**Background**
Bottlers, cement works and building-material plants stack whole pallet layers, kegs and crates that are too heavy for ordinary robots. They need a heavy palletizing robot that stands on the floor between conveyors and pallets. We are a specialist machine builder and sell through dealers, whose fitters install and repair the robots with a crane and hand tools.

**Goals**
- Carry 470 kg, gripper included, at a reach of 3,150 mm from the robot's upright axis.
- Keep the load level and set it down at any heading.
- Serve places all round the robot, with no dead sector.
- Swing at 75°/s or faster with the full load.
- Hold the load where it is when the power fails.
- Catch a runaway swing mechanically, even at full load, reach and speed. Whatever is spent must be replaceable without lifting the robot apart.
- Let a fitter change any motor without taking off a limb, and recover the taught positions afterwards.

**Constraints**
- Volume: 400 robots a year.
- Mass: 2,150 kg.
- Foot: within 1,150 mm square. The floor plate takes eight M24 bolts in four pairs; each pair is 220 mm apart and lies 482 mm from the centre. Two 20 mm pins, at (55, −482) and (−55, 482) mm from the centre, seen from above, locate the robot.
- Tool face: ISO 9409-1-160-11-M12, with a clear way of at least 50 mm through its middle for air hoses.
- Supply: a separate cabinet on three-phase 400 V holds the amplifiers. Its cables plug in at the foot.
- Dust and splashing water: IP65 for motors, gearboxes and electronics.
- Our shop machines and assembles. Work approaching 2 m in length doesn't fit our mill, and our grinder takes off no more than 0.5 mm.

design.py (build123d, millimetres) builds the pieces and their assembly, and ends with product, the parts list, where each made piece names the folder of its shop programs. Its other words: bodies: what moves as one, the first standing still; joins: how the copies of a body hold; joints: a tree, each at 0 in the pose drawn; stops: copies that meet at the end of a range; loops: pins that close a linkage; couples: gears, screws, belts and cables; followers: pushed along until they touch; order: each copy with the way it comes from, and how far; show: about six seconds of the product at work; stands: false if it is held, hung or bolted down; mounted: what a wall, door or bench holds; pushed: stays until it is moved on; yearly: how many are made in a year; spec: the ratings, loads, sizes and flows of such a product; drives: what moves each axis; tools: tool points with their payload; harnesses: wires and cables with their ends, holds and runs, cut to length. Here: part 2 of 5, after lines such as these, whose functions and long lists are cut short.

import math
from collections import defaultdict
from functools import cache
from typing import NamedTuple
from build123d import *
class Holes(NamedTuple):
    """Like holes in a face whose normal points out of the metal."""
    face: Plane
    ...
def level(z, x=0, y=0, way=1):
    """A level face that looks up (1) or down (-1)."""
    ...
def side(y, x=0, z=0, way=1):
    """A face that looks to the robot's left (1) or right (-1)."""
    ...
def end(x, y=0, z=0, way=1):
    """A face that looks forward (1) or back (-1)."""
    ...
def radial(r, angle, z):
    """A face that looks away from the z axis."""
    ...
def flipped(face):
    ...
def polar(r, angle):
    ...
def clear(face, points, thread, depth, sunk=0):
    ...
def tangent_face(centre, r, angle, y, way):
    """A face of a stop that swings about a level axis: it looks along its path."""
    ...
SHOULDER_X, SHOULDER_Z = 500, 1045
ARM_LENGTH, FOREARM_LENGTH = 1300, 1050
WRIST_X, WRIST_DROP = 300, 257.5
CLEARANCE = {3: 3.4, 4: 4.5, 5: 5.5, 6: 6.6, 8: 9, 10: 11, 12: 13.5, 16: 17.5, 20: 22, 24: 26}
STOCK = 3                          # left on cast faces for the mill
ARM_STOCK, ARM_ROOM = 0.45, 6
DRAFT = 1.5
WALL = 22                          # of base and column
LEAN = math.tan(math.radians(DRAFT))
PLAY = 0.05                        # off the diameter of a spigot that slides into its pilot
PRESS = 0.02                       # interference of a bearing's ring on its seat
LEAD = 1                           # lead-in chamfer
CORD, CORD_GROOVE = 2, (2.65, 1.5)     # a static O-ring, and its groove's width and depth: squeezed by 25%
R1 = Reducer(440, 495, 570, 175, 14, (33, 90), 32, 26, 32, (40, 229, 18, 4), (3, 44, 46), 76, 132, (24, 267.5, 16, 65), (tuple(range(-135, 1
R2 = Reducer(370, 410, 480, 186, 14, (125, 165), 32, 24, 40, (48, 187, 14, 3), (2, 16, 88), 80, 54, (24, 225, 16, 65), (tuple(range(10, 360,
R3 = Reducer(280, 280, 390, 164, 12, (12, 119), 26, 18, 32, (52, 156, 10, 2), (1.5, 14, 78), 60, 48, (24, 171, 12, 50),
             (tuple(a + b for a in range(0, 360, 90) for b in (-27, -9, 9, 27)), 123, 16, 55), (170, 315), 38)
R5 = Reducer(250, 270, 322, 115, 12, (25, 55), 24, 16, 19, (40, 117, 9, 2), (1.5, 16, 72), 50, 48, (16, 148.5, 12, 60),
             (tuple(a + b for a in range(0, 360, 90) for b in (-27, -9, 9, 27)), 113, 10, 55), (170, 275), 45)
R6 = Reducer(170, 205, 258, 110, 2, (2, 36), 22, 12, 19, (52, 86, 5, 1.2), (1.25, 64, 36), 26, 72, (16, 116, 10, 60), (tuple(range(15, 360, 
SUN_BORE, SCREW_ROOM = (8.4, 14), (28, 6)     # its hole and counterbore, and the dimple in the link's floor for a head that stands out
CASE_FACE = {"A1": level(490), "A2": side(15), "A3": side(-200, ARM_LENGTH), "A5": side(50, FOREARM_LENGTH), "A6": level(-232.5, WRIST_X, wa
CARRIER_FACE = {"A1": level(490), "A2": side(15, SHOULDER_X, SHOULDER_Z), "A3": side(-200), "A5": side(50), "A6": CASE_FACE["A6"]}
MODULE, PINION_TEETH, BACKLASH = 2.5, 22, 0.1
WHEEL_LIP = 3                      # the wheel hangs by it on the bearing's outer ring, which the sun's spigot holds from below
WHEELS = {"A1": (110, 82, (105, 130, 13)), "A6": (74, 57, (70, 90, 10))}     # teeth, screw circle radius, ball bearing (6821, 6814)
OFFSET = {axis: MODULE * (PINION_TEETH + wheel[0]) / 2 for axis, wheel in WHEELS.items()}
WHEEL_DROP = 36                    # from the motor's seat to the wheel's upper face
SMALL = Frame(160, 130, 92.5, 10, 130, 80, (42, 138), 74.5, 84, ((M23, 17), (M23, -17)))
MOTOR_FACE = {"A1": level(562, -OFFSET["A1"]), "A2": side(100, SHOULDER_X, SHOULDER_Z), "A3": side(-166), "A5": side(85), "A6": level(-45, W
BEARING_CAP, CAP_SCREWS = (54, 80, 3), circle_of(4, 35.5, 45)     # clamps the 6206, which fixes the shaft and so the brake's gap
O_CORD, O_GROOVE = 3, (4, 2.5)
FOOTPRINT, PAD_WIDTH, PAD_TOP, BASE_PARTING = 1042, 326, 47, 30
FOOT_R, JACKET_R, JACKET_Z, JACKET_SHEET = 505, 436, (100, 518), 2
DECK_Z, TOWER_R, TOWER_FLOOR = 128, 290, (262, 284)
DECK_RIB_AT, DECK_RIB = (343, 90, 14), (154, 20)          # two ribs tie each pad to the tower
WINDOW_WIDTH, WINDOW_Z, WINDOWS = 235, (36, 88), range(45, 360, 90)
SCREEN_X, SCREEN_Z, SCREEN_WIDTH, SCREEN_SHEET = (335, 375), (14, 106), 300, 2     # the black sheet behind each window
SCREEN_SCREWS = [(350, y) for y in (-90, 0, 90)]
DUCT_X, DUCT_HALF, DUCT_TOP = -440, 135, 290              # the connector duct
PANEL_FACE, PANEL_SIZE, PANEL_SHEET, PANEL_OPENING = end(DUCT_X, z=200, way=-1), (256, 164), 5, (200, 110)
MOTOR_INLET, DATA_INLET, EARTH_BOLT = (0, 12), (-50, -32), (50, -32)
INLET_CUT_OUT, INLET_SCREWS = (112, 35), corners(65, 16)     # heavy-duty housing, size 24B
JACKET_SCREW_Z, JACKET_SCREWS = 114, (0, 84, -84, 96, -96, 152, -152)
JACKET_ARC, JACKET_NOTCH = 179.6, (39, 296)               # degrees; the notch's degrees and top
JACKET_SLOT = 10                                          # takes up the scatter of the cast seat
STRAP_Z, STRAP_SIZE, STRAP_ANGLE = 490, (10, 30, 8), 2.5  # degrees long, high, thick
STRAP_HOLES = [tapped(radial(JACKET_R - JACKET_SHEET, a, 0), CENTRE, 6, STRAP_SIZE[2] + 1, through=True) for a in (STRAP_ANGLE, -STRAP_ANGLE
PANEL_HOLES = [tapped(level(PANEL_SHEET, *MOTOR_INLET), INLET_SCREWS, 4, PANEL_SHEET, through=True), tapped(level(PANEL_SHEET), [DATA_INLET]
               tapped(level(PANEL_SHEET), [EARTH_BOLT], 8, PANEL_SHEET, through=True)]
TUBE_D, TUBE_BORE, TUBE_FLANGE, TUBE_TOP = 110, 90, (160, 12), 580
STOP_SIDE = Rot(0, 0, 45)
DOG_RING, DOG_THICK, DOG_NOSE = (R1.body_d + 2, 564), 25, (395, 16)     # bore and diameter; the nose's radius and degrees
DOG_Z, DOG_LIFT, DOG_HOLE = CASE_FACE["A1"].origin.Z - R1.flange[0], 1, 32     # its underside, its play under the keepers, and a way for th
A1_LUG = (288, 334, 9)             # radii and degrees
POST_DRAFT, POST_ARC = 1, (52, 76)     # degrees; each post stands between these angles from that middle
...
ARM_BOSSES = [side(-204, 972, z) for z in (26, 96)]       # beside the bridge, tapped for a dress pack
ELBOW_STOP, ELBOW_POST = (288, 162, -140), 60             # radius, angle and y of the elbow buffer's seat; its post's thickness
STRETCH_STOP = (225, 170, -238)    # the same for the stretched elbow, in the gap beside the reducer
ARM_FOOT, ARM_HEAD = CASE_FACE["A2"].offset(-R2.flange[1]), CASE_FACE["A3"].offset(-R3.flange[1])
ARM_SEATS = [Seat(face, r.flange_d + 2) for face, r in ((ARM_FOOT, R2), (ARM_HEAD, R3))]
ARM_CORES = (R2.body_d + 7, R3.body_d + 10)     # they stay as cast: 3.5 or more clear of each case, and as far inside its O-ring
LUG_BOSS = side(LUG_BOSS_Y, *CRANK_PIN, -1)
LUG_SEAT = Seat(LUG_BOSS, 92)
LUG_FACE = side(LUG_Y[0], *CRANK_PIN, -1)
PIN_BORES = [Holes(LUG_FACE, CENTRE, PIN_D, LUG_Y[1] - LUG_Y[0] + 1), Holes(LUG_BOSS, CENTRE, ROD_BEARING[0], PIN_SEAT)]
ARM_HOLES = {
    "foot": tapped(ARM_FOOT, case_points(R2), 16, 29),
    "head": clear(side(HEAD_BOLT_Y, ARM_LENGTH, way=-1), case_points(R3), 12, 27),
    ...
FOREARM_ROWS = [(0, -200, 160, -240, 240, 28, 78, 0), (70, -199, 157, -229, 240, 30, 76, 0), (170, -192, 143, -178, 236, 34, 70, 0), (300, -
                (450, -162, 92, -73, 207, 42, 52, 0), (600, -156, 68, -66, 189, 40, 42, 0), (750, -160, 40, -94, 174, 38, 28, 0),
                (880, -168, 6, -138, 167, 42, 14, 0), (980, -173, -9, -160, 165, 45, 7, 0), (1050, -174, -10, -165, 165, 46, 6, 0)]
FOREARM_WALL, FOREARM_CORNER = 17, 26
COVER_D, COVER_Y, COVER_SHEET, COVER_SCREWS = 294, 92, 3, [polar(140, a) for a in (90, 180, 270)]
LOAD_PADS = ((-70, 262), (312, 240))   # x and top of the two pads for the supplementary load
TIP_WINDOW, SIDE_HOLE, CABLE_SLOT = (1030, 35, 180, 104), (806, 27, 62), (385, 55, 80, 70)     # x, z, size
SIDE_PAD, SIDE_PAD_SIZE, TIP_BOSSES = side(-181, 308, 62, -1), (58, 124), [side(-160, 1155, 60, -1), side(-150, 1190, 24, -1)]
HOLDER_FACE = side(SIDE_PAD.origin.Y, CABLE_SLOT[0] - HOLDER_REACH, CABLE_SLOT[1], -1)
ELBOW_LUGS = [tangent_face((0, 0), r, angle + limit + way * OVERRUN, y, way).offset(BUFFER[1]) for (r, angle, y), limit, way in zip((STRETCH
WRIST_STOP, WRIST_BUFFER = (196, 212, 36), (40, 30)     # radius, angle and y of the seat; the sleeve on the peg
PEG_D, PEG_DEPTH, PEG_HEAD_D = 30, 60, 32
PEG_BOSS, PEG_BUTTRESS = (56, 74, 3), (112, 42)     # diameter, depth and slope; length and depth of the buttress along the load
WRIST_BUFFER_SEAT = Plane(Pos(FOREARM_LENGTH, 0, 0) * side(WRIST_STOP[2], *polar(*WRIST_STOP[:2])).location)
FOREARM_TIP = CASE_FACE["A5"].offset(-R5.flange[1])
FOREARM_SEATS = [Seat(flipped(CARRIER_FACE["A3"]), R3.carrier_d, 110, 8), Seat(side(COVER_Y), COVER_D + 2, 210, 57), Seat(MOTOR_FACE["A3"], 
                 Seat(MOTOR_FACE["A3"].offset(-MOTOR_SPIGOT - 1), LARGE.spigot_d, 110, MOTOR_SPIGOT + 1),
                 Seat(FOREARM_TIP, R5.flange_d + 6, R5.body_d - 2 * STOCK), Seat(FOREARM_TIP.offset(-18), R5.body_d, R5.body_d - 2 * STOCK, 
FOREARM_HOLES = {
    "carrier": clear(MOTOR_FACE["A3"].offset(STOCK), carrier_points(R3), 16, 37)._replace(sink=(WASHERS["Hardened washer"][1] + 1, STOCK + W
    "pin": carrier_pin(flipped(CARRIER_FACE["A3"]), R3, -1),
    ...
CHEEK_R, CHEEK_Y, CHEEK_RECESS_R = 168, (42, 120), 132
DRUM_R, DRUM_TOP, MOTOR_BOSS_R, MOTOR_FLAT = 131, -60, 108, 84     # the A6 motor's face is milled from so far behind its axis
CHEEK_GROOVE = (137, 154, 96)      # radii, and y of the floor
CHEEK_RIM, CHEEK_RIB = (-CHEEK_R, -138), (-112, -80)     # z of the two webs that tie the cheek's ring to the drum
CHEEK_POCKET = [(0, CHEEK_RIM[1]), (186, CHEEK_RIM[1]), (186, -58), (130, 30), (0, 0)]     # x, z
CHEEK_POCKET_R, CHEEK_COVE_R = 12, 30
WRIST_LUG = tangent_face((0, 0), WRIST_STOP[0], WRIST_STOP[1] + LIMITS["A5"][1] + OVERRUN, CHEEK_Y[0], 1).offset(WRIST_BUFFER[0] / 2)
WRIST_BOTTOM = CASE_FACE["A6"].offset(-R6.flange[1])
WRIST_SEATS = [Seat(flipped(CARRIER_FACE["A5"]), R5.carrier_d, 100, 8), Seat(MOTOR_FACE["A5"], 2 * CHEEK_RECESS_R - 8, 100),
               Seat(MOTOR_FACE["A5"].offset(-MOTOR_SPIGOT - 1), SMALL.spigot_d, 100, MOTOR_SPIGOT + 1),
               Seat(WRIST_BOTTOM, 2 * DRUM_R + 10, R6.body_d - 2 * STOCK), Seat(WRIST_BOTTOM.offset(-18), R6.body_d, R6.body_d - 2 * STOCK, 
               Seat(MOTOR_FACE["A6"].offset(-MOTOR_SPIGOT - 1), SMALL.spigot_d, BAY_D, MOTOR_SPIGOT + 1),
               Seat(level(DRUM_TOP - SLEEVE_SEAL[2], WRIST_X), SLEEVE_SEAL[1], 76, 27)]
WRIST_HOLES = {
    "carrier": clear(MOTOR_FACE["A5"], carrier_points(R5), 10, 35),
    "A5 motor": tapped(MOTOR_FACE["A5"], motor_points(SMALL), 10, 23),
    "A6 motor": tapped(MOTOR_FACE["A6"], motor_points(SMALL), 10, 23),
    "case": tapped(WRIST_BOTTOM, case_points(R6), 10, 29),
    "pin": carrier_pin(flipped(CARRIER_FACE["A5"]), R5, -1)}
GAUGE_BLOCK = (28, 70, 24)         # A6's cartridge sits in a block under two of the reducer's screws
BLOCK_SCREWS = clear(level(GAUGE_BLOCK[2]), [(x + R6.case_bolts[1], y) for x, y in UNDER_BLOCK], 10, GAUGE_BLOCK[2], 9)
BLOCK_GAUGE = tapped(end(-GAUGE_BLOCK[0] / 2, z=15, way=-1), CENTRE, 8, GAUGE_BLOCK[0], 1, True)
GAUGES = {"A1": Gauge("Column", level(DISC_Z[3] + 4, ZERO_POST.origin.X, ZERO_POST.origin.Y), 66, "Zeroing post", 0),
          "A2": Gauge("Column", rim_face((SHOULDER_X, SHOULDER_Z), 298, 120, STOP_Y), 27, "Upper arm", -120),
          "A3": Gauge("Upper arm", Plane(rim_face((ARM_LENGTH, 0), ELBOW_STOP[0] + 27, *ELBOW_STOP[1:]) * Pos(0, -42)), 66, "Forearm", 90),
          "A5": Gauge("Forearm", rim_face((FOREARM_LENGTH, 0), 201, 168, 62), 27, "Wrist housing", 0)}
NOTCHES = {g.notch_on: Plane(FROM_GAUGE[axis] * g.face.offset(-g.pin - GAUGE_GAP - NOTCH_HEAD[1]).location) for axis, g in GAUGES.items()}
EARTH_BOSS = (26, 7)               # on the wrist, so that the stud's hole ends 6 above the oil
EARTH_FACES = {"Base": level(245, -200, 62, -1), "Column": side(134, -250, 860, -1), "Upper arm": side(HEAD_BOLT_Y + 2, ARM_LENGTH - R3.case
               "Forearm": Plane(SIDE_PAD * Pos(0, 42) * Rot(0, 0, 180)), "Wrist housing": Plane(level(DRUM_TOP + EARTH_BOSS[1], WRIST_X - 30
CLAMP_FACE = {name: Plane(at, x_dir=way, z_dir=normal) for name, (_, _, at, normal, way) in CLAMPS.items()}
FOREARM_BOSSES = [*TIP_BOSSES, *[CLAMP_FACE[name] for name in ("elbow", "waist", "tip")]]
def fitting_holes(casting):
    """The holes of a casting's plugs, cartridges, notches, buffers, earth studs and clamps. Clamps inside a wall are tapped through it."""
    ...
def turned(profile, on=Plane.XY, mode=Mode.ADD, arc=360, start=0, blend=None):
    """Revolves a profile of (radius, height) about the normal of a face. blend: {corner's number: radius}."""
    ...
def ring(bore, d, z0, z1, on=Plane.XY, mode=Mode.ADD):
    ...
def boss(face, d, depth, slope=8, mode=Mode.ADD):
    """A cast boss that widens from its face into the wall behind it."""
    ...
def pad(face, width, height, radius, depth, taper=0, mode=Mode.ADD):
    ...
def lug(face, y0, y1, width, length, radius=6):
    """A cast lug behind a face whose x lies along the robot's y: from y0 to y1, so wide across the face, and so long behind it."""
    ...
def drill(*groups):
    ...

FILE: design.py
def tap_drill(h):
    return round(h.d - h.pitch + 0.001, 1)


def machine(*seats):
    """Faces each seat, and bores its pilot with a lead-in."""
    for s in seats:
        r, top = s.d / 2, s.wall + 4 * STOCK
        mouth = [(r, s.wall - LEAD), (r + LEAD, s.wall), (r + LEAD, s.wall + LEAD), (0, s.wall + LEAD)] if s.wall else [(r, top), (0, top)]
        turned([(0, 0), (r, 0), *mouth], s.face, Mode.SUBTRACT)


def half_section(x, y0, y1, high, crown0, crown1, narrow, corner):
    """Half of a link's section, from the parting plane: two crowned sides with draft, two blended creases, a slightly domed top."""
    a, b = Vector(x, y0, 0), Vector(x, y1, 0)
    crease0, crease1 = Vector(x, y0 + crown0, high - math.copysign(narrow, high)), Vector(x, y1 - crown1, high)
    side0, side1 = Vector(x, y0 + LEAN * abs(crease0.Z) / 2, crease0.Z / 2), Vector(x, y1 - LEAN * abs(high) / 2, high / 2)
    top = (crease0 + crease1) / 2 + Vector(0, 0, math.copysign(8 + narrow / 3, high))

    def toward(p, q):
        return p + (q - p) * (corner / (corner + (q - p).length))

    p0, q0, q1, p1 = toward(crease0, side0), toward(crease0, top), toward(crease1, top), toward(crease1, side1)
    return [Edge.make_bezier(*three) for three in ((a, side0, p0), (p0, crease0, q0), (q0, top, q1), (q1, crease1, p1), (p1, side1, b))]


def section(row, corner, wall=0):
    """The upper and the lower half of a row's section, a wall's thickness inside the skin."""
    x, y0, y1, z0, z1, crown0, crown1, narrow = row
    halves = []
    for high in (z1 - wall, z0 + wall):
        share = (abs(high) / max(z1, -z0)) ** 0.7
        halves.append(half_section(x, y0 + wall, y1 - wall, high, crown0 * share, crown1 * share, narrow, corner))
    return halves


def link_body(rows, corner, wall=0):
    """A link lofted through its rows, and closed round the axis at each end."""
    outlines = [section(row, corner, wall) for row in rows]
    middle = Solid.make_loft([Wire(upper + lower) for upper, lower in outlines])
    faces = [f for f in middle.faces() if f.geom_type != GeomType.PLANE]
    for k, way in ((0, -1), (-1, 1)):
        faces += [Face.revolve(edge, 180, Axis((rows[k][0], 0, 0), (0, way, 0))) for edge in outlines[k][0]]
    return Solid(Shell(faces)).fix()


def rib(stations, blends=(RIB_BLEND, RIB_BLEND)):
    """A swept rib of the column: a round edge, draft toward the parting plane, and a blend into the wall below and above."""
    outlines, r = [], RIB_EDGE / 2
    for k, (x, z, left, wall, right) in enumerate(stations):
        before, after = stations[max(k - 1, 0)], stations[min(k + 1, len(stations) - 1)]
        normal = Vector(before[1] - after[1], 0, after[0] - before[0]).normalized()
        flanks, edges = [], []
        for way, blend in zip((1, -1), blends):
            root = r + LEAN * (left - wall)
            p = [Vector(x, y, z) + normal * way * t for y, t in ((left - r, r), (wall + 8, root), (wall, root + blend), (0, root + blend + LEAN * wall), (right + r, r))]
            edges += [Edge.make_bezier(*p[:3]), Edge.make_line(p[2], p[3]), Edge.make_line(p[3], p[4])]
            flanks.append(p)
        edges += [Edge.make_three_point_arc(flanks[0][k], (x, y, z), flanks[1][k]) for k, y in ((0, left), (4, right))]
        outlines.append(Wire(edges))
    return Solid.make_loft(outlines)


def octagon(width, z):
    with BuildSketch(level(z)) as outline:
        RegularPolygon(width / 2, 8, major_radius=False, rotation=22.5)
        fillet(outline.vertices(), 10)
    return outline.sketch


def gear_outline(teeth, z):
    """Involute teeth of 20 degrees, one of them on +x."""
    pitch_r, pressure = MODULE * teeth / 2, math.radians(20)
    base, root, tip = pitch_r * math.cos(pressure), pitch_r - 1.25 * MODULE, pitch_r + MODULE

    def half(r):
        a = math.acos(min(base / r, 1))
        return math.degrees((math.pi * MODULE / 2 - BACKLASH) / (2 * pitch_r) + math.tan(pressure) - pressure - math.tan(a) + a)

    start = max(base, root)
    radii = [start + (tip - start) * f for f in (0, 0.15, 0.4, 0.7, 1)]
    edges = []
    for k in range(teeth):
        a, step = 360 * k / teeth, 360 / teeth
        for way in (-1, 1):
            edges.append(Edge.make_spline([Vector(polar(r, a + way * half(r))) for r in radii]))
            if root < base:
                edges.append(Edge.make_line(polar(root, a + way * half(root)), polar(base, a + way * half(base))))
        edges += [Edge.make_three_point_arc(polar(tip, a - half(tip)), polar(tip, a), polar(tip, a + half(tip))),
                  Edge.make_three_point_arc(polar(root, a + half(root)), polar(root, a + step / 2), polar(root, a + step - half(root)))]
    return level(z) * Face(Wire(edges))


def keyway(d, key, depth, z0, z1):
    """A hub's keyway to DIN 6885, on +x."""
    with Locations((0, 0, z0)):
        Box(keyway_reach(d, key, depth), key[0], z1 - z0, align=(Align.MIN, Align.CENTER, Align.MIN), mode=Mode.SUBTRACT)


def keyway_reach(d, key, depth):
    return d / 2 + key[1] - depth + 0.3


def stepped(steps, z, lead=LEAD):
    """The outline of a shaft or bore from z through steps of (diameter, end), with a chamfer at both ends (negative in a bore)."""
    points = []
    for d, to in steps:
        points += [(d / 2, z), (d / 2, to)]
        z = to
    (r0, z0), (r1, z1) = points[0], points[-1]
    return [(r0 - lead, z0), (r0, z0 + abs(lead)), *points[1:-1], (r1, z1 - abs(lead)), (r1 - lead, z1)]


# ---- Castings: each is its skin, less its cored room, then machined

def damper_post():
    """A post on the deck, tied to the tower by a web that passes under the stop's lug."""
    seat = DAMPER_SEATS[0]
    with BuildPart() as post:
        for top, outline in DAMPER_POST.items():
            with BuildSketch(Plane(seat.from_local_coords((0, (top - seat.origin.Z) / seat.y_dir.Z)), x_dir=seat.x_dir, z_dir=(0, 0, 1))):
                Polygon(*outline, align=None)
            extrude(amount=top - DECK_Z + 2, dir=(0, 0, -1), taper=-POST_DRAFT)
    return post.part


@cache
def base_skin():
    top, seat = BASE_TOP.origin.Z + STOCK, JACKET_R - JACKET_SHEET
    with BuildPart() as skin:
        turned([(0, 8), (FOOT_R - 1, 8), (FOOT_R, BASE_PARTING), (FOOT_R - 14, WINDOW_Z[0] - 1), (JACKET_R + 12, JACKET_Z[0]), (seat, JACKET_Z[0]), (seat - 0.6, DECK_Z),
                (TOWER_R + 7, DECK_Z), (TOWER_R, top), (0, top)], blend={4: 8, 7: 12})
        for angle in range(0, 360, 90):
            facing = Plane.XY.rotated((0, 0, angle))
            turned([(JACKET_R + 6, PAD_TOP), (FOOT_R, PAD_TOP), (FOOT_R, JACKET_Z[0] + 1), (JACKET_R + 4, JACKET_Z[0] + 1)], mode=Mode.SUBTRACT, arc=38, start=angle - 19)
            for depth in (PAD_TOP - BASE_PARTING, -BASE_PARTING - STOCK):
                pad(Plane(facing * Pos(FOOTPRINT / 2 - 60, 0, BASE_PARTING)), 120, PAD_WIDTH, 16, depth, DRAFT)
        pad(level(JACKET_Z[0] - 2, DUCT_X + 102), 220, 2 * DUCT_HALF + 10, 10, DUCT_TOP - JACKET_Z[0] + 2, DRAFT)
        pad(PANEL_FACE, 2 * DUCT_HALF + 60, 210, 1, 12, mode=Mode.SUBTRACT)
        pad(level(DECK_Z - 2, TOWER_R - 4), 40, 56, 8, 200, DRAFT)      # carries the drain plug
        post = damper_post()
        add([post, post.mirror(Plane(STOP_SIDE * Plane.XZ.location))])
        boss(ZERO_POST.offset(STOCK), 30, ZERO_POST.origin.Z - DECK_Z + 5, DRAFT)
    return skin.part


@cache
def base_room():     # the cored hollow, mostly
    top, pilot = BASE_TOP.origin.Z, R1.body_d / 2
    with BuildPart() as room:
        turned([(0, -30), (452, -30), (452, 46), (414, DECK_Z - WALL), (TOWER_R + 5, DECK_Z - WALL), (TOWER_R - 1, 12), (TOWER_R - 15, 12), (TOWER_R - 21, TOWER_FLOOR[0]), (TUBE_D / 2 - STOCK, TOWER_FLOOR[0]),
                (TUBE_D / 2 - STOCK, TOWER_FLOOR[1] + STOCK), (84, TOWER_FLOOR[1] + STOCK), (88, TOWER_FLOOR[1] - 2), (pilot + 5, TOWER_FLOOR[1] - 2), (pilot + 5, top - 26), (pilot - STOCK, top - 18),
                (pilot - STOCK, top + 30), (0, top + 30)], blend={3: 12, 4: 12, 7: 15, 12: 10})
        for angle in range(0, 360, 90):
            turned([(JACKET_R - 28, -40), (FOOT_R, -40), (FOOT_R, DECK_Z), (JACKET_R - 28, DECK_Z)], mode=Mode.SUBTRACT, arc=46, start=angle - 23)
            x, y, z = DECK_RIB_AT
            for way in (1, -1):
                pad(Plane(Rot(0, 0, angle) * Pos(x, way * y, z)), *DECK_RIB, 2, DECK_Z - z, mode=Mode.SUBTRACT)
        pad(end(DUCT_X - 40, z=PANEL_FACE.origin.Z), *PANEL_OPENING, 12, 80)
        pad(end(DUCT_X + 24, z=170), 2 * DUCT_HALF - 36, 176, 15, 190)
        for angle in WINDOWS:
            pad(Plane(Rot(0, 0, angle) * end(380, z=sum(WINDOW_Z) / 2).location), WINDOW_WIDTH, WINDOW_Z[1] - WINDOW_Z[0], 10, 135)
        boss(CLAMP_FACE["base"], 24, 125, POST_DRAFT, Mode.SUBTRACT)
        boss(EARTH_FACES["Base"], 30, 25, 4, Mode.SUBTRACT)
    return room.part


@cache
def make_base():
    with BuildPart() as base:
        add(base_skin())
        add(base_room(), mode=Mode.SUBTRACT)
        split(bisect_by=Plane.XY)
        machine(*BASE_SEATS)
        drill(*BASE_HOLES.values(), *fitting_holes("Base"))
    return base.part


def hull_plan(inset):
    """The column's hull seen from above: round the A1 motor, then a narrow web under the shoulder."""
    left, right = ([(x - inset * (x > 250), y + way * inset) for x, y in wall] for wall, way in ((HULL_LEFT, -1), (HULL_RIGHT, 1)))
    with BuildSketch(level(DISC_Z[1] + 10)) as plan:
        with BuildLine():
            Spline(*left)
            Line(left[-1], (420 - inset, left[-1][1]))
            ThreePointArc((420 - inset, left[-1][1]), (448 - inset, 0), right[0])
            FilletPolyline(*right, radius=HULL_BEND)
            Line(right[-1], left[0])
        make_face()
    return plan.sketch


def hull(inset):
    with BuildPart() as body:
        extrude(hull_plan(inset), 800, dir=(0, 0, 1))
        with BuildSketch(Plane.XZ):
            with BuildLine():
                roof = Spline(*[(x, z - inset) for x, z, *_ in ROOF_RIB], (-480, 885 - inset))
                Polyline(roof @ 1, (-480, 1400), (ROOF_RIB[0][0], 1400), roof @ 0)
            make_face()
        extrude(amount=300, both=True, mode=Mode.SUBTRACT)
    return body.part


def hull_blend():
    """The cove between the hull's left wall and the disc."""
    wall, floor, coves = Edge.make_spline([Vector(p) for p in HULL_LEFT]), DISC_Z[1] + 20, []
    for t in (0.15, 0.35, 0.5, 0.62, 0.72, 0.8, 0.88, 0.98):
        out, size = Vector(-(wall % t).Y, (wall % t).X), HULL_BLEND * (1 - 2.6 * (t - 0.45) ** 2)
        p = [wall @ t + out * u + Vector(0, 0, z) for u, z in ((-1, DISC_Z[3] + 12 + size), (0, DISC_Z[3] + 11), (size, DISC_Z[3] + 5), (size, floor), (-12, floor))]
        coves.append(Wire([Edge.make_bezier(*p[:3]), *Wire.make_polygon([*p[2:], p[0]], close=False).edges()]))
    return Solid.make_loft(coves)


def tail(wall):
    upright = Plane((0, 0, 0), x_dir=(0, 0, 1), z_dir=(0, 1, 0))
    rows = TAIL_ROWS[:-1] if wall else TAIL_ROWS
    return upright * Solid.make_loft([Wire(sum(section((*row, 26, 14, (row[2] - row[1]) / 10), 34, wall), [])) for row in rows])


@cache
def column_skin():
    shoulder, pivot = side(0, SHOULDER_X, SHOULDER_Z), side(0, PIVOT_X, PIVOT_Z)
    with BuildPart() as skin:
        turned([(0, DISC_Z[0]), (SKIRT_R, DISC_Z[0]), (SKIRT_R, DISC_Z[1]), (DISC_R, DISC_Z[1] + 2), (DISC_R, DISC_Z[2]), (RIM_D / 2 + 5, DISC_Z[3] + 6), (0, DISC_Z[3] + 15)], blend={3: 4, 4: 9})
        turned([(0, HOUSING_Y[0]), (HOUSING_R - 3, HOUSING_Y[0]), (HOUSING_R, 0), (HOUSING_R - 4, 130), (RING_R, RING_FLOOR), (RING_R - 1, HOUSING_Y[1]),
                (RING_R - RIB_EDGE, HOUSING_Y[1]), (RING_R - RIB_EDGE - 6, RING_FLOOR), (POCKET_R + 3, RING_FLOOR + 10), (POCKET_R - 2, POCKET_FLOOR + 2), (132, POCKET_FLOOR + 2),
                (128, MOTOR_FACE["A2"].origin.Y + STOCK), (0, MOTOR_FACE["A2"].origin.Y + STOCK)], shoulder, blend={3: 400, 5: 7, 6: 7, 7: 10, 8: 6, 9: 8})
        with BuildPart() as frame:
            add([hull(0), tail(0), hull_blend()])
            for swept in (rib(ROOF_RIB, (RIB_BLEND, 0.3)), rib(MIDDLE_RIB), rib(LOWER_RIB), rib(FRONT_RIB, (0.3, 6))):
                add(swept)
            ring(0, 2 * POCKET_R + 24, -200, 300, shoulder, Mode.SUBTRACT)
        turned([(0, PIVOT_BOSS_Y[0] - STOCK), (58, PIVOT_BOSS_Y[0] - STOCK), (80, -170), (86, 0), (78, 190), (46, PIVOT_BOSS_Y[1] + STOCK), (0, PIVOT_BOSS_Y[1] + STOCK)], pivot, blend={4: 25})
        for angle in RING_GUSSETS:
            turned([(POCKET_R + 14, RING_FLOOR), (RING_R - 12, RING_FLOOR - 4), (RING_R - 12, HOUSING_Y[1] - 3)], shoulder, arc=4, start=-angle - 2)
        pad(BOX_FACE, 110, 170, 14, -14, -8)
        boss(CLAMP_FACE["disc"], 34, 12, 20)
        boss(flipped(CLAMP_FACE["disc"]), 34, 10, 30, Mode.SUBTRACT)
        for face in SHOULDER_LUGS:
            lug(flipped(face), HOUSING_Y[0] + 30, HOUSING_Y[0] + 2 - STOP_LUG[2], *STOP_LUG[:2], 3)
        lug(GAUGES["A2"].face, HOUSING_Y[0] + 2, STOP_Y - 16, 36, 26)
        pad(level(SHOULDER_Z + HOUSING_R + 6, SHOULDER_X + 70, STOP_Y), 120, 140, 5, 40, mode=Mode.SUBTRACT)      # the upper lug's flat top
    return skin.part


@cache
def column_room():     # the cored hollow, mostly
    shoulder, seat = side(0, SHOULDER_X, SHOULDER_Z), CARRIER_FACE["A2"].origin.Y
    pilot = R2.carrier_d / 2 - STOCK
    with BuildPart() as room:
        add([hull(WALL), tail(WALL)])
        split(bisect_by=level(DISC_Z[3] + 8))
        ring(0, 2 * HOUSING_R - 8, -200, 300, shoulder, Mode.SUBTRACT)
        ring(0, 104, -400, 300, side(0, PIVOT_X, PIVOT_Z), Mode.SUBTRACT)
        pad(level(RIM_Z[1] - 2 * STOCK, sum(WELL_X) / 2), WELL_X[1] - WELL_X[0], 2 * WELL_HALF - 10, 100, 687)
        for face in (CLAMP_FACE["well"], CLAMP_FACE["wall"], EARTH_FACES["Column"]):
            boss(face, 34, 24, 20, Mode.SUBTRACT)
        turned([(0, 500), (SKIRT_R - 16, 500), (SKIRT_R - 16, DISC_Z[1] + 6), (RIM_D / 2 + 12, DISC_Z[1] + 16), (RIM_D / 2 + 2, RIM_Z[1] - STOCK), (HUB_D / 2 - STOCK, RIM_Z[1] - STOCK),
                (HUB_D / 2 - STOCK, RIM_Z[1] + 11), (HUB_D / 2 + 4, RIM_Z[1] + 16), (HUB_D / 2 + 4, DISC_Z[2] + 2), (0, DISC_Z[2] + 2)])
        turned([(0, -160), (HOUSING_R - 30, -160), (HOUSING_R - 30, seat + 8), (pilot + 28, seat + 8), (pilot + 20, seat - PILOT), (pilot, seat - PILOT), (pilot, seat - STOCK),
                (75, seat - STOCK), (75, 140), (0, 140)], shoulder, blend={2: 12})
        turned([(POCKET_R + WALL, POCKET_FLOOR - 4), (HOUSING_R - 26, POCKET_FLOOR - 4), (RING_R - 18, RING_FLOOR - WALL), (POCKET_R + WALL + 2, RING_FLOOR - WALL)], shoulder, blend=dict.fromkeys(range(4), 14))
        ring(0, 76, 150, 370, Plane((SHOULDER_X, 100, SHOULDER_Z), z_dir=(-math.cos(math.radians(25)), 0, -math.sin(math.radians(25)))))     # the A2 motor's cable way
        pad(side(-100, *WIRE_WINDOW[:2], -1), *WIRE_WINDOW[2:], 30, 115)
        bore = PIN_D / 2 - STOCK
        turned([(0, -350), (bore, -350), (bore, PIVOT_BOSS_Y[0] + 64), (bore + 14, PIVOT_BOSS_Y[0] + 71), (bore + 14, PIVOT_BOSS_Y[1] - 46), (bore, PIVOT_BOSS_Y[1] - 40), (bore, 260), (0, 260)], side(0, PIVOT_X, PIVOT_Z))
    return room.part


@cache
def make_column():
    with BuildPart() as column:
        add(column_skin())
        add(column_room(), mode=Mode.SUBTRACT)
        machine(*COLUMN_SEATS)
        drill(*COLUMN_HOLES.values(), *fitting_holes("Column"))
    return column.part


def scoop(curve, x):
    """Cuts the outer side of the upper arm away, from a curve out to x."""
    with BuildSketch() as cut:
        with BuildLine():
            edge = Spline(*curve)
            Polyline(edge @ 1, (x, curve[-1][1]), (x, curve[0][1]), edge @ 0)
        make_face()
    extrude(cut.sketch, 400, both=True, mode=Mode.SUBTRACT)


def lug_blend():
    """The hood runs down into the cheek, round the pin's cover."""
    inside = LUG_Y[0] + 14
    with BuildPart() as blend:
        loft([Face(Wire.make_polygon([(x, y, z) for y, z in (*crest, (inside, crest[-1][1]), (inside, crest[0][1] - 4))])) for x, crest in LUG_BLEND.items()], ruled=True)
        boss(flipped(LUG_FACE.offset(-1)), PIN_COVER[0] + 4, 50, 30, Mode.SUBTRACT)
    return blend.part


@cache
def arm_lug():
    """The outer cheek of the counterbalance's fork, which hangs from the upper arm's hood."""
    with BuildPart() as lug:
        with BuildSketch(side(LUG_Y[1], way=-1)):
            with BuildLine():
                nose = CenterArc(CRANK_PIN, LUG_R, 72, 165)
                Polyline(nose @ 1, (50, 72), (230, 150), (230, 180), nose @ 0)
            make_face()
        extrude(amount=LUG_Y[1] - LUG_Y[0], dir=(0, -1, 0))
        fillet(lug.edges().group_by(Axis.Y)[0], 10)
        add(lug_blend())
    return lug.part


def crank_boss(mode=Mode.ADD):
    """It carries the crank pin, and flares into the floor of the upper arm's foot."""
    face, shoulder, foot = (d / 2 for d in CRANK_BOSS)
    floor, flare = LUG_BOSS_Y - FOOT_FLOOR, foot + CRANK_BOSS_ROOT + 5
    turned([(0, ARM_STOCK), (face, ARM_STOCK), (shoulder, -CRANK_BOSS_NOSE), (foot, floor + 1), (flare, floor - 1), (flare, floor - 8), (0, floor - 8)],
           LUG_BOSS, mode, blend={2: 10, 3: CRANK_BOSS_ROOT})


@cache
def arm_skin():
    with BuildPart() as skin:
        add(link_body(ARM_ROWS, ARM_CORNER))
        turned([(0, FOOT_DISC_Y[0]), (FOOT_DISC_R - 12, FOOT_DISC_Y[0]), (FOOT_DISC_R, FOOT_FLOOR), (FOOT_DISC_R, FOOT_DISC_Y[1]), (0, FOOT_DISC_Y[1])], side(0), blend={2: 60, 3: 5})
        scoop(FOOT_SCOOP, -400)
        scoop(HEAD_SCOOP, 1600)
        boss(ARM_FOOT.offset(ARM_STOCK), R2.flange_d, 11, 0)
        boss(ARM_HEAD.offset(ARM_STOCK), R3.flange_d, 21, 0)
        boss(side(HEAD_BOSS[1] - SCREW_ROOM[1] - 2, ARM_LENGTH, way=-1), 2 * HEAD_BOSS[0] + 8, 34 + SCREW_ROOM[1], 0)
        add(arm_lug())
        crank_boss()
        for face in ARM_BOSSES:
            boss(face, 34, 108, 3)
        inner, outer = STOP_R - STOP_LUG[0] / 2, STOP_R + STOP_LUG[0] / 2
        turned([(inner, FOOT_FLOOR + 10), (outer, FOOT_FLOOR + 30), (outer, STOP_Y + 23), (inner, STOP_Y + 23)], side(0), arc=STOP_ARC[1] - STOP_ARC[0], start=-STOP_ARC[1], blend={1: 8, 2: 5})
        lug(NOTCHES["Upper arm"], FOOT_DISC_Y[1] - 2, STOP_Y + 12, 30, 20)
        post = tangent_face((ARM_LENGTH, 0), *ELBOW_STOP, 1)
        pad(Plane(post * Pos(-80, 0)), 212, 54, 14, -ELBOW_POST)
        lug(tangent_face((ARM_LENGTH, 0), *STRETCH_STOP, -1), ARM_HEAD.origin.Y - 16, STRETCH_STOP[2] + 24, *STOP_LUG[:2], 3)
        pad(side(STOP_BRIDGE[2], *STOP_BRIDGE[:2]), 46, 200, 16, -102, -8)
        pad(side(STOP_BRIDGE[2] - 2, STOP_BRIDGE[0] + 32, STOP_BRIDGE[1]), 30, 56, 3, -110)      # ties that lug to the bridge
        for x, z in ARM_GUSSETS:
            with BuildSketch(level(z, x, ARM_ROWS[2][2] - 22)):
                Ellipse(125, 34)
            extrude(amount=9, both=True)
        for x in ARM_PADS:
            pad(side(ARM_PAD_Y, x, way=-1), *ARM_PAD, 10, -24, -8)
        start, stop, radius, deep = GROOVE
        spindle = Plane(((start + stop) / 2, ARM_ROWS[4][1] - radius + deep, 0), x_dir=(1, 0, 0), z_dir=(0, 0, -1))
        with BuildSketch(spindle):
            Ellipse((stop - start) * 0.78, radius)
            split(bisect_by=Plane.XZ, keep=Keep.BOTTOM)
        revolve(axis=Axis(spindle.origin, (1, 0, 0)), mode=Mode.SUBTRACT)
    return skin.part


def screw_room(floor):
    boss(flipped(floor.offset(-SCREW_ROOM[1])), SCREW_ROOM[0], SCREW_ROOM[1] + 1, 20)


@cache
def arm_room():     # the cored hollow, mostly
    elbow = side(0, ARM_LENGTH)
    with BuildPart() as room:
        add(link_body(ARM_ROWS, ARM_CORNER, ARM_WALL))
        ring(0, 2 * FOOT_DISC_R - 30, FOOT_FLOOR, 0, side(0), Mode.SUBTRACT)
        ring(0, 2 * HEAD_CUP_R + 16, HEAD_BOLT_Y - 8, 0, elbow, Mode.SUBTRACT)
        split(bisect_by=end(ARM_LENGTH - 110, way=-1))
        add(arm_lug(), mode=Mode.SUBTRACT)
        with BuildPart() as way:
            pad(Plane(side(LUG_BOSS_Y + 2, *CRANK_PIN, -1) * Rot(0, 0, ROD_WAY[0]) * Pos(70, 0, -18)), 190, ROD_WAY[1], ROD_WAY_R + 1, ROD_WAY[2])
            fillet(way.edges().group_by(Axis.Y)[-1], ROD_WAY_R)
        ring(0, 2 * HEAD_CUP_R, -540, HEAD_BOLT_Y + 2, elbow)
        turned([(0, HEAD_BOLT_Y + 4), (HEAD_BOSS[0] + 1, HEAD_BOLT_Y + 4), HEAD_BOSS, (0, HEAD_BOSS[1])], elbow, Mode.SUBTRACT, blend={2: 14})
        boss(side(HEAD_BOSS[1] - SCREW_ROOM[1], ARM_LENGTH, way=-1), SCREW_ROOM[0] + 16, SCREW_ROOM[1] + 1, 40, Mode.SUBTRACT)
        with BuildSketch(ARM_HOLES["head"].face.offset(ARM_STOCK)):
            with Locations(*ARM_HOLES["head"].points):
                Circle(BOLT_BOSS_D / 2)
        extrude(amount=-5 - ARM_STOCK, mode=Mode.SUBTRACT)
        crank_boss(Mode.SUBTRACT)
        radius, d, depth = CRANK_RELIEF
        turned([(0, -depth), (d / 2, -depth), (d / 2 + 2, 10), (0, 10)], side(FOOT_DISC_Y[1], *polar(radius, CRANK_ANGLE)), blend={1: d / 2 - 2})
        for name in ("foot", "head"):
            boss(CLAMP_FACE[name], 36, 25, 20, Mode.SUBTRACT)
        ring(0, 40, -280, -190, side(0, 554, 24))      # the core's vent
        ring(0, PIN_CORE[0], -PIN_CORE[1], LUG_BOSS_Y - LUG_Y[0] + PIN_SEAT, LUG_BOSS)
        for seat, r, d in zip(ARM_SEATS, (R2, R3), ARM_CORES):
            floor = r.flange[1] - r.length - ARM_ROOM
            ring(0, d, floor, 2 * STOCK, seat.face)
            if r is R3:
                screw_room(seat.face.offset(floor))
    return room.part

@cache
def make_upper_arm():
    with BuildPart() as arm:
        add(arm_skin())
        add(arm_room(), mode=Mode.SUBTRACT)
        machine(*ARM_SEATS, LUG_SEAT)
        drill(Holes(ARM_HOLES["head"].face.offset(ARM_STOCK), ARM_HOLES["head"].points, BOLT_BOSS_D + 2, ARM_STOCK))
        drilled = PIN_BORES[1].d - PIN_STOCK
        turned([(0, 0), (drilled / 2, 0), (0, -0.3 * drilled)], LUG_BOSS.offset(-PIN_SEAT), Mode.SUBTRACT)      # the drill's point
        drill(*PIN_BORES, *ARM_HOLES.values(), *fitting_holes("Upper arm"))
    return arm.part


def peg_buttress():
    """It runs from the top of the A5 stop's boss down to the wall, along the path of the wrist's lug."""
    (length, depth), width = PEG_BUTTRESS, PEG_BOSS[0] - 8
    along = tangent_face((0, 0), *WRIST_STOP, -1).z_dir
    with BuildPart() as buttress:
        for down, long in ((1, width + 2), (depth, length)):
            with BuildSketch(Plane(WRIST_BUFFER_SEAT.offset(-down).origin + along * (long - width) / 2, x_dir=along, z_dir=(0, 1, 0))):
                SlotOverall(long, width)
        loft(ruled=True)
    return buttress.part


@cache
def forearm_skin():
    with BuildPart() as skin:
        add(link_body(FOREARM_ROWS, FOREARM_CORNER))
        turned([(0, 100), (COVER_D / 2 + 40, 100), (COVER_D / 2 + 12, 148), (0, 148)], side(0), blend={2: 10})
        boss(side(CARRIER_FACE["A3"].origin.Y - 8, way=-1), R3.carrier_d + 60, 40, 35)
        boss(FOREARM_TIP.offset(STOCK), R5.flange_d + 2, 45, 0)
        for x, z in LOAD_PADS:
            pad(level(z, x, -10), 44, 124, 21, -55, -8)
        for face in FOREARM_BOSSES:
            boss(face, 32, 32, 20)
        pad(SIDE_PAD, *SIDE_PAD_SIZE, 6, -30, -8)
        boss(NOTCHES["Forearm"], 20, 12, 30)
        boss(WRIST_BUFFER_SEAT, *PEG_BOSS)
        add(peg_buttress())
        lug(GAUGES["A5"].face, -6, GAUGES["A5"].face.origin.Y + 14, 36, 24)
        for face, y0, y1 in zip(ELBOW_LUGS, (STRETCH_STOP[2] - 24, ELBOW_STOP[2] - 24), (-150, ELBOW_STOP[2] + 24)):
            lug(flipped(face), y0, y1, *STOP_LUG[:2], 3)
        inside = STRETCH_STOP[0] + 28     # the first lug passes inside the other stop's post
        turned([(inside, -270), (300, -270), (300, -140), (inside, -140)], side(0), Mode.SUBTRACT, 36, -STRETCH_STOP[1])
    return skin.part


@cache
def forearm_room():     # the cored hollow, mostly
    pilot, floor = R5.body_d / 2, R5.flange[1] - R5.length - 5
    with BuildPart() as room:
        add(link_body(FOREARM_ROWS, FOREARM_CORNER, FOREARM_WALL))
        for face in (HOLDER_FACE, *FOREARM_BOSSES):
            boss(flipped(face.offset(-30)), 30, 20, 20, Mode.SUBTRACT)
        boss(WRIST_BUFFER_SEAT, PEG_BOSS[0] + 14, *PEG_BOSS[1:], Mode.SUBTRACT)
        boss(MOTOR_FACE["A3"].offset(STOCK), 300, 40, 45, Mode.SUBTRACT)
        turned([(0, 20), (pilot + 34, 20), (pilot + 34, -36), (pilot + 18, -46), (pilot + 18, floor - 14), (0, floor - 14)], FOREARM_TIP, Mode.SUBTRACT, blend={4: 14})
        boss(flipped(FOREARM_TIP.offset(floor - 14 - SCREW_ROOM[1])), SCREW_ROOM[0] + 12, SCREW_ROOM[1] + 1, 40, Mode.SUBTRACT)
        ring(0, COVER_D + 30, COVER_Y - 20, 180, side(0), Mode.SUBTRACT)
        with BuildSketch(side(COVER_Y - 30)):
            Circle(COVER_D / 2 - 4)
            with Locations(*[(x * 1.05, y * 1.05) for x, y in COVER_SCREWS]):
                Circle(12.5, mode=Mode.SUBTRACT)
        extrude(amount=30 + STOCK)
        ring(0, COVER_D - 4, COVER_Y + STOCK, 180, side(0))
        ring(0, 110, -230, -150, side(0))
        ring(0, R3.carrier_d - 2 * STOCK, STOCK, 30, flipped(CARRIER_FACE["A3"]))
        with BuildSketch(side(-120, *TIP_WINDOW[:2], -1)):
            Ellipse(TIP_WINDOW[2] / 2, TIP_WINDOW[3] / 2)
        extrude(amount=75)
        ring(0, SIDE_HOLE[2], -30, 60, side(0, *SIDE_HOLE[:2]))
        pad(side(-110, *CABLE_SLOT[:2], -1), *CABLE_SLOT[2:], 22, 75)
        turned([(0, 20), (pilot - STOCK, 20), (pilot - STOCK, -14), (pilot + 3, -20), (pilot + 3, floor), (0, floor)], FOREARM_TIP, blend={4: 4})
        screw_room(FOREARM_TIP.offset(floor))
        ring(0, PEG_D - 2 * STOCK, STOCK - PEG_DEPTH, 10, WRIST_BUFFER_SEAT)
    return room.part


@cache
def make_forearm():
    with BuildPart() as forearm:
        add(forearm_skin())
        add(forearm_room(), mode=Mode.SUBTRACT)
        machine(*FOREARM_SEATS)
        drill(*FOREARM_HOLES.values(), *fitting_holes("Forearm"))
    return forearm.part


def cheek_outline(y, inset):
    """The wrist's cheek: round A5, and sloping forward to the drum."""
    with BuildSketch(side(y, way=-1)) as outline:
        with BuildLine():
            back = CenterArc((0, 0), CHEEK_R - inset, 27, 243)
            Polyline(back @ 1, (WRIST_X - 40 - inset, inset - CHEEK_R), (WRIST_X - 40 - inset, 30 - CHEEK_R), back @ 0)
        make_face()
    return outline.sketch


def cheek_cove(z0, z1):
    """The blend in which a web of the cheek runs into the drum."""
    reach = CHEEK_COVE_R - 0.5
    y = CHEEK_Y[0] - reach
    x = WRIST_X - math.sqrt((DRUM_R + reach) ** 2 - y ** 2)
    with BuildSketch(level(z0)) as cove:
        Polygon((x, y), (WRIST_X, 0), (WRIST_X, CHEEK_Y[0]), (x, CHEEK_Y[0]), align=None)
        with Locations((x, y)):
            Circle(CHEEK_COVE_R, mode=Mode.SUBTRACT)
    extrude(cove.sketch, z1 - z0, dir=(0, 0, 1))


@cache
def wrist_skin():
    bottom, seat = WRIST_BOTTOM.origin.Z - STOCK, MOTOR_FACE["A6"].origin.Z + STOCK
    with BuildPart() as skin:
        loft([cheek_outline(CHEEK_Y[0], 0), cheek_outline(CHEEK_Y[1], 5)], ruled=True)
        fillet(skin.edges().group_by(Axis.Y)[-1], 14)
        turned([(0, STOCK), (CHEEK_RECESS_R - 2, STOCK), (CHEEK_RECESS_R + 4, 40), (0, 40)], MOTOR_FACE["A5"], Mode.SUBTRACT)
        turned([(0, bottom), (DRUM_R, bottom), (DRUM_R, DRUM_TOP - 18), (DRUM_R - 22, DRUM_TOP), (0, DRUM_TOP)], level(0, WRIST_X), blend={2: 14, 3: 14})
        turned([(0, -150), (45, -146), (MOTOR_BOSS_R, -105), (MOTOR_BOSS_R, seat), (0, seat)], level(0, WRIST_X, OFFSET["A6"]), blend={1: 50, 2: 50})
        for web in (CHEEK_RIM, CHEEK_RIB):
            cheek_cove(*web)
        boss(CLAMP_FACE["wrist"], 26, 14, 20)
        boss(EARTH_FACES["Wrist housing"], EARTH_BOSS[0], EARTH_BOSS[1] + 4, 15)
        lug(Plane(flipped(WRIST_LUG) * Pos(0, -13)), CHEEK_Y[0], CHEEK_Y[0] + 32, 48, 56)
        lug(NOTCHES["Wrist housing"], CHEEK_Y[0], GAUGES["A5"].face.origin.Y + 12, 24, 8, 3)
    return skin.part


@cache
def wrist_room():     # the cored hollow, mostly
    pilot, bottom = R6.body_d / 2, WRIST_BOTTOM.origin.Z
    with BuildPart() as room:
        with BuildSketch(side(CHEEK_Y[1] - 20, way=-1)) as pocket:
            Polygon(*CHEEK_POCKET, align=None)
            Circle(CHEEK_RECESS_R + 12, mode=Mode.SUBTRACT)
            with Locations((0, CHEEK_RIB[0])):
                Rectangle(WRIST_X, CHEEK_RIB[1] - CHEEK_RIB[0], align=Align.MIN, mode=Mode.SUBTRACT)
            fillet(pocket.vertices(), CHEEK_POCKET_R)
        extrude(amount=CHEEK_Y[1] - CHEEK_Y[0] - 19)
        inner, outer, floor = CHEEK_GROOVE
        for start, arc in ((-168, 146), (76, 92)):
            turned([(inner, CHEEK_Y[0] - 1), (outer, CHEEK_Y[0] - 1), (outer - 3, floor), (inner + 4, floor)], side(0), arc=arc, start=start, blend={2: 4, 3: 4})
        turned([(0, -128), (38, -126), (MOTOR_BOSS_R - 20, -96), (MOTOR_BOSS_R - 20, -78), (0, -78)], level(0, WRIST_X, OFFSET["A6"]), blend={2: 10, 3: 5})
        turned([(0, bottom - 25), (pilot - STOCK, bottom - 25), (pilot - STOCK, bottom + 14), (pilot + 2, bottom + 20), (pilot + 2, DRUM_TOP - 17), (38, DRUM_TOP - 17), (38, -15), (0, -15)], level(0, WRIST_X), blend={4: 4})
        turned([(0, -74), (BAY_D / 2, -74), (BAY_D / 2, -8), (SMALL.spigot_d / 2 - STOCK, -8), (SMALL.spigot_d / 2 - STOCK, 20), (0, 20)], MOTOR_FACE["A6"])
        turned([(0, -30), (R5.carrier_d / 2 - STOCK, -30), (R5.carrier_d / 2 - STOCK, -STOCK), (50, -STOCK), (50, 60), (0, 60)], CARRIER_FACE["A5"])
    return room.part


@cache
def make_wrist_housing():
    with BuildPart() as wrist:
        add(wrist_skin())
        add(wrist_room(), mode=Mode.SUBTRACT)
        machine(*WRIST_SEATS)
        with Locations(MOTOR_FACE["A6"] * Pos(-MOTOR_FLAT, 0)):
            Box(3 * MOTOR_BOSS_R, 3 * MOTOR_BOSS_R, 2 * STOCK, align=(Align.MIN, Align.CENTER, Align.MIN), mode=Mode.SUBTRACT)
        drill(*WRIST_HOLES.values(), *fitting_holes("Wrist housing"))
    return wrist.part


@cache
def gear_housing_blank():
    face, top = CARRIER_FACE["A1"].origin.Z, GEAR_TOP.origin.Z + STOCK
    pilot, rim = R1.carrier_d / 2 - STOCK, RIM_Z[1] + STOCK
    with BuildPart() as blank:
        turned([(54, rim), (55, top), (HUB_D / 2 + 2, top), (HUB_D / 2 + STOCK, rim), (RIM_D / 2, rim), (RIM_D / 2 - 1, RIM_Z[0]), (pilot + 28, RIM_Z[0]), (pilot + 20, face - PILOT), (pilot + 0.5, face - PILOT),
                (pilot, face - STOCK), (CHAMBER_D / 2 + 2, face - STOCK), (CHAMBER_D / 2, CHAMBER_TOP), (55, CHAMBER_TOP)], blend={6: 10, 11: 5})
        inner, outer, roof, arc = AIR_DOME
        turned([(inner - 1, CHAMBER_TOP - 6), (outer + 1, CHAMBER_TOP - 6), (outer, roof), (inner, roof)], mode=Mode.SUBTRACT, arc=arc, start=-arc / 2, blend={2: 5, 3: 5})
        (inner, outer, arc), root, back = A1_LUG, KEEPER_Z + 2, STOP_SIDE * Rot(0, 0, 180)
        turned([(pilot + 12, RIM_Z[0] + 1), (pilot + 12, root), (inner - 1, root), (inner, DOG_Z + 1), (outer - 1, DOG_Z + 1), (outer, RIM_Z[0] + 1)], Plane(back), arc=arc, start=-arc / 2, blend={2: 4})
        for angle in range(60, 360, 120):
            pad(Plane(back * Rot(0, 0, angle) * Pos(KEEPER_R[1] - KEEPER[0] / 2, 0, face - PILOT)), *KEEPER, 4, RIM_Z[0] + 1 - face + PILOT, -DRAFT)
    return blank.part


def pear(wider=0):
    """The outline of the carrier O-ring's groove, so much outside its middle line."""
    (large, small), bay = (r + wider for r in PEAR_R), Vector(-OFFSET["A1"], 0)
    turn = 180 - math.degrees(math.acos((large - small) / OFFSET["A1"]))
    a, b, c, d = Vector(polar(large, -turn)), Vector(polar(large, turn)), bay + polar(small, turn), bay + polar(small, -turn)
    return Wire([Edge.make_three_point_arc(a, (large, 0), b), Edge.make_line(b, c), Edge.make_three_point_arc(c, bay - (small, 0), d), Edge.make_line(d, a)])


@cache
def make_gear_housing():
    with BuildPart() as housing:
        add(gear_housing_blank())
        ring(HUB_D - PLAY, RIM_D + 10, RIM_Z[1], GEAR_TOP.origin.Z + 10, mode=Mode.SUBTRACT)
        machine(*GEAR_HOUSING_SEATS)
        ring(2 * KEEPER_R[0], 2 * KEEPER_R[1] + 4, DOG_Z, KEEPER_Z, mode=Mode.SUBTRACT)
        ring(0, BAY_D, -80, 0, MOTOR_FACE["A1"], Mode.SUBTRACT)
        extrude(CARRIER_FACE["A1"] * Face(pear(O_GROOVE[0] / 2), [pear(-O_GROOVE[0] / 2)]), PEAR_DEPTH, dir=(0, 0, 1), mode=Mode.SUBTRACT)
        drill(*GEAR_HOUSING_HOLES.values())
    return housing.part


# ---- Sheet pieces and the converter's box

def shell_strip(r, thickness, z0, z1, arc):
    turned([(r - thickness, z0), (r, z0), (r, z1), (r - thickness, z1)], arc=arc, start=-arc / 2)


def jacket_holes(rear):
    """Angle from the middle of a jacket half, and height, of its screws."""
    foot = [(a - math.copysign(180, a) * rear, JACKET_SCREW_Z) for a in JACKET_SCREWS if (abs(a) > 90) == rear]
    return foot + [(way * (90 - STRAP_ANGLE), STRAP_Z) for way in (1, -1)]


def jacket(rear):
    with BuildPart() as half:
        shell_strip(JACKET_R, JACKET_SHEET, *JACKET_Z, JACKET_ARC)
        if rear:
            turned([(400, 0), (460, 0), (460, JACKET_NOTCH[1]), (400, JACKET_NOTCH[1])], mode=Mode.SUBTRACT, arc=JACKET_NOTCH[0], start=-JACKET_NOTCH[0] / 2)
        for angle, z in jacket_holes(rear):
            with BuildSketch(radial(JACKET_R + 1, angle, z)):
                SlotOverall(JACKET_SLOT, CLEARANCE[6], rotation=90)
            extrude(amount=-2 * JACKET_SHEET, mode=Mode.SUBTRACT)
    return half.part


def make_front_jacket():
    return jacket(False)


def make_rear_jacket():
    return jacket(True)


def make_seam_strap():
    with BuildPart() as strap:
        shell_strip(JACKET_R - JACKET_SHEET, STRAP_SIZE[2], -STRAP_SIZE[1] / 2, STRAP_SIZE[1] / 2, STRAP_SIZE[0])
        drill(*STRAP_HOLES)
    return strap.part


def make_window_screen():
    with BuildPart() as screen:
        with BuildSketch(Plane.XZ):
            for inset, mode in ((0, Mode.ADD), (SCREEN_SHEET, Mode.SUBTRACT)):
                with BuildSketch(mode=mode) as angle:
                    with Locations((SCREEN_X[0], SCREEN_Z[0])):
                        Rectangle(SCREEN_X[1] - SCREEN_X[0] - inset, SCREEN_Z[1] - SCREEN_Z[0] - inset, align=Align.MIN)
                    fillet(angle.vertices().sort_by(lambda v: v.X + v.Y)[-1], 2 * SCREEN_SHEET - inset)
        extrude(amount=SCREEN_WIDTH / 2, both=True)
        drill(clear(level(SCREEN_Z[1]), SCREEN_SCREWS, 8, SCREEN_SHEET))
    return screen.part


def make_connector_panel():
    with BuildPart() as panel:
        pad(Plane.XY, *PANEL_SIZE, 8, PANEL_SHEET)
        pad(level(0, *MOTOR_INLET), *INLET_CUT_OUT, 3, PANEL_SHEET, mode=Mode.SUBTRACT)
        drill(clear(level(PANEL_SHEET), BASE_HOLES["panel"].points, 6, PANEL_SHEET), *PANEL_HOLES)
    return panel.part


def make_elbow_cover():
    with BuildPart() as cover:
        ring(0, COVER_D, 0, COVER_SHEET)
        drill(clear(level(COVER_SHEET), COVER_SCREWS, 5, COVER_SHEET))
    return cover.part


def dog_outline():
    (bore, d), (reach, arc) = DOG_RING, DOG_NOSE
    with BuildSketch() as outline:
        Circle(d / 2)
        Polygon((0, 0), polar(reach, -arc / 2), polar(reach, arc / 2), align=None)
        fillet(outline.vertices().filter_by(lambda v: v.X > 0), 5)
        Circle(bore / 2, mode=Mode.SUBTRACT)
        with Locations((DRIVER_HOLE[1], 0)):
            Circle(DOG_HOLE / 2, mode=Mode.SUBTRACT)
    return outline.sketch


def make_stop_dog():
    with BuildPart() as dog:
        extrude(dog_outline(), DOG_THICK)
    return dog.part


def make_pin_cover():
    with BuildPart() as cover:
        ring(0, PIN_COVER[0], 0, PIN_COVER[1])
        drill(clear(level(PIN_COVER[1]), PIN_COVER_SCREWS, 8, PIN_COVER[1]))
    return cover.part


def make_gauge_block():
    with BuildPart() as block:
        pad(Plane.XY, *GAUGE_BLOCK[:2], 8, GAUGE_BLOCK[2])
        drill(BLOCK_SCREWS, BLOCK_GAUGE)
    return block.part


def make_bearing_cap():
    with BuildPart() as cap:
        ring(*BEARING_CAP[:2], 0, BEARING_CAP[2])
        drill(clear(level(BEARING_CAP[2]), CAP_SCREWS, 4, BEARING_CAP[2]))
    return cap.part


def box_pocket(z, wider=0):
    """The inside of the converter's box, between the posts for the lid's screws."""
    with BuildSketch(level(z)) as pocket:
        Rectangle(BOX_SIZE[0] - 2 * BOX_WALL, BOX_SIZE[1] - 2 * BOX_WALL)
        chamfer(pocket.vertices(), BOX_CORNER[0])
        fillet(pocket.vertices(), BOX_CORNER[1])
        if wider:
            offset(amount=wider)
    return pocket.sketch


def make_converter_box():
    with BuildPart() as box:
        pad(Plane.XY, *BOX_SIZE[:2], 8, BOX_SIZE[2])
        extrude(box_pocket(BOX_WALL), BOX_SIZE[2], mode=Mode.SUBTRACT)
        extrude(box_pocket(BOX_SIZE[2] - REBATE[1], REBATE[0]), REBATE[1], mode=Mode.SUBTRACT)
        drill(*BOX_HOLES.values())
    return box.part


def make_lid_gasket():
    with BuildPart() as gasket:
        extrude(box_pocket(0, GASKET[0]), GASKET[1])
        extrude(box_pocket(0), GASKET[1], mode=Mode.SUBTRACT)
    return gasket.part


def make_converter_lid():
    with BuildPart() as lid:
        pad(Plane.XY, *BOX_SIZE[:2], 8, BOX_LID)
        drill(clear(level(BOX_LID), LID_SCREWS, 5, BOX_LID))
    return lid.part


def make_converter_board():
    with BuildPart() as board:
        Box(*BOARD_SIZE, align=(Align.CENTER, Align.CENTER, Align.MIN))
        drill(Holes(level(BOARD_SIZE[2]), BOARD_SCREWS, 3.2, BOARD_SIZE[2]))
    return board.part


# ---- Turned pieces: the outside, and the bore, as (radius, z) with z rising

def from_profiles(outside, bore=None, *holes):
    with BuildPart() as piece:
        turned(outside + (bore[::-1] if bore else [(0, outside[-1][1]), (0, outside[0][1])]))
        drill(*holes)
    return piece.part


def plain_bore(d, z0, z1):
    return stepped([(d, z1)], z0, -LEAD / 2)


def ramped(points, d, z, out, way):
    """Turns an outline's corner at (d, z) into a seal's ramp, whose mouth lies further out (1) or in (-1); the seat lies above (1) or below (-1) it."""
    k = points.index((d / 2, z))
    return [*points[:k], *[(d / 2 + out * SEAL_LEAD[0], z), (d / 2, z + way * SEAL_LEAD[1])][::way], *points[k + 1:]]


def coned(points, d, z, way):
    """Turns an outline's step up to d at z into a cone; d lies above (1) or below (-1) it."""
    return [(d / 2, z + way * SEAL_LEAD[1]) if p == (d / 2, z) else p for p in points]


def cord_groove(bore, z):
    """The groove of an O-ring on a spigot that goes into a bore: root diameter, from, to."""
    return bore - 2 * CORD_GROOVE[1], z - CORD_GROOVE[0] / 2, z + CORD_GROOVE[0] / 2


def wheel_bearing_z(axis):
    top = MOTOR_FACE[axis].origin.Z - WHEEL_DROP - WHEEL_LIP
    return top - WHEELS[axis][2][2], top


TUBE_LENGTH = TUBE_TOP - TOWER_FLOOR[1]
SLEEVE_LENGTH = DRUM_TOP + 6 - CASE_FACE["A6"].origin.Z
ROD_SPACER_LENGTH = LUG_BOSS_Y - BALANCE_Y - ROD_BEARING[2] / 2
CRANK_PIN_Z = (5 - PIN_SEAT, ROD_SPACER_LENGTH + ROD_BEARING[2], LUG_BOSS_Y - LUG_Y[0] - 4)     # from the boss's face: tip, shoulder and outer end
PIVOT_PIN_LENGTH = PIVOT_BOSS_Y[1] - BALANCE_Y + EYE_BEARING[2] / 2 - 1
# A1's wheel hangs on its bearing, which is held between the tube's shoulder and a snap ring. A6's is set by its sun's thrust collar, so its bearing floats on the sleeve.
TUBE_SEAT_D, SLEEVE_SEAT_D = WHEELS["A1"][2][0] + PRESS, WHEELS["A6"][2][0] - 0.02
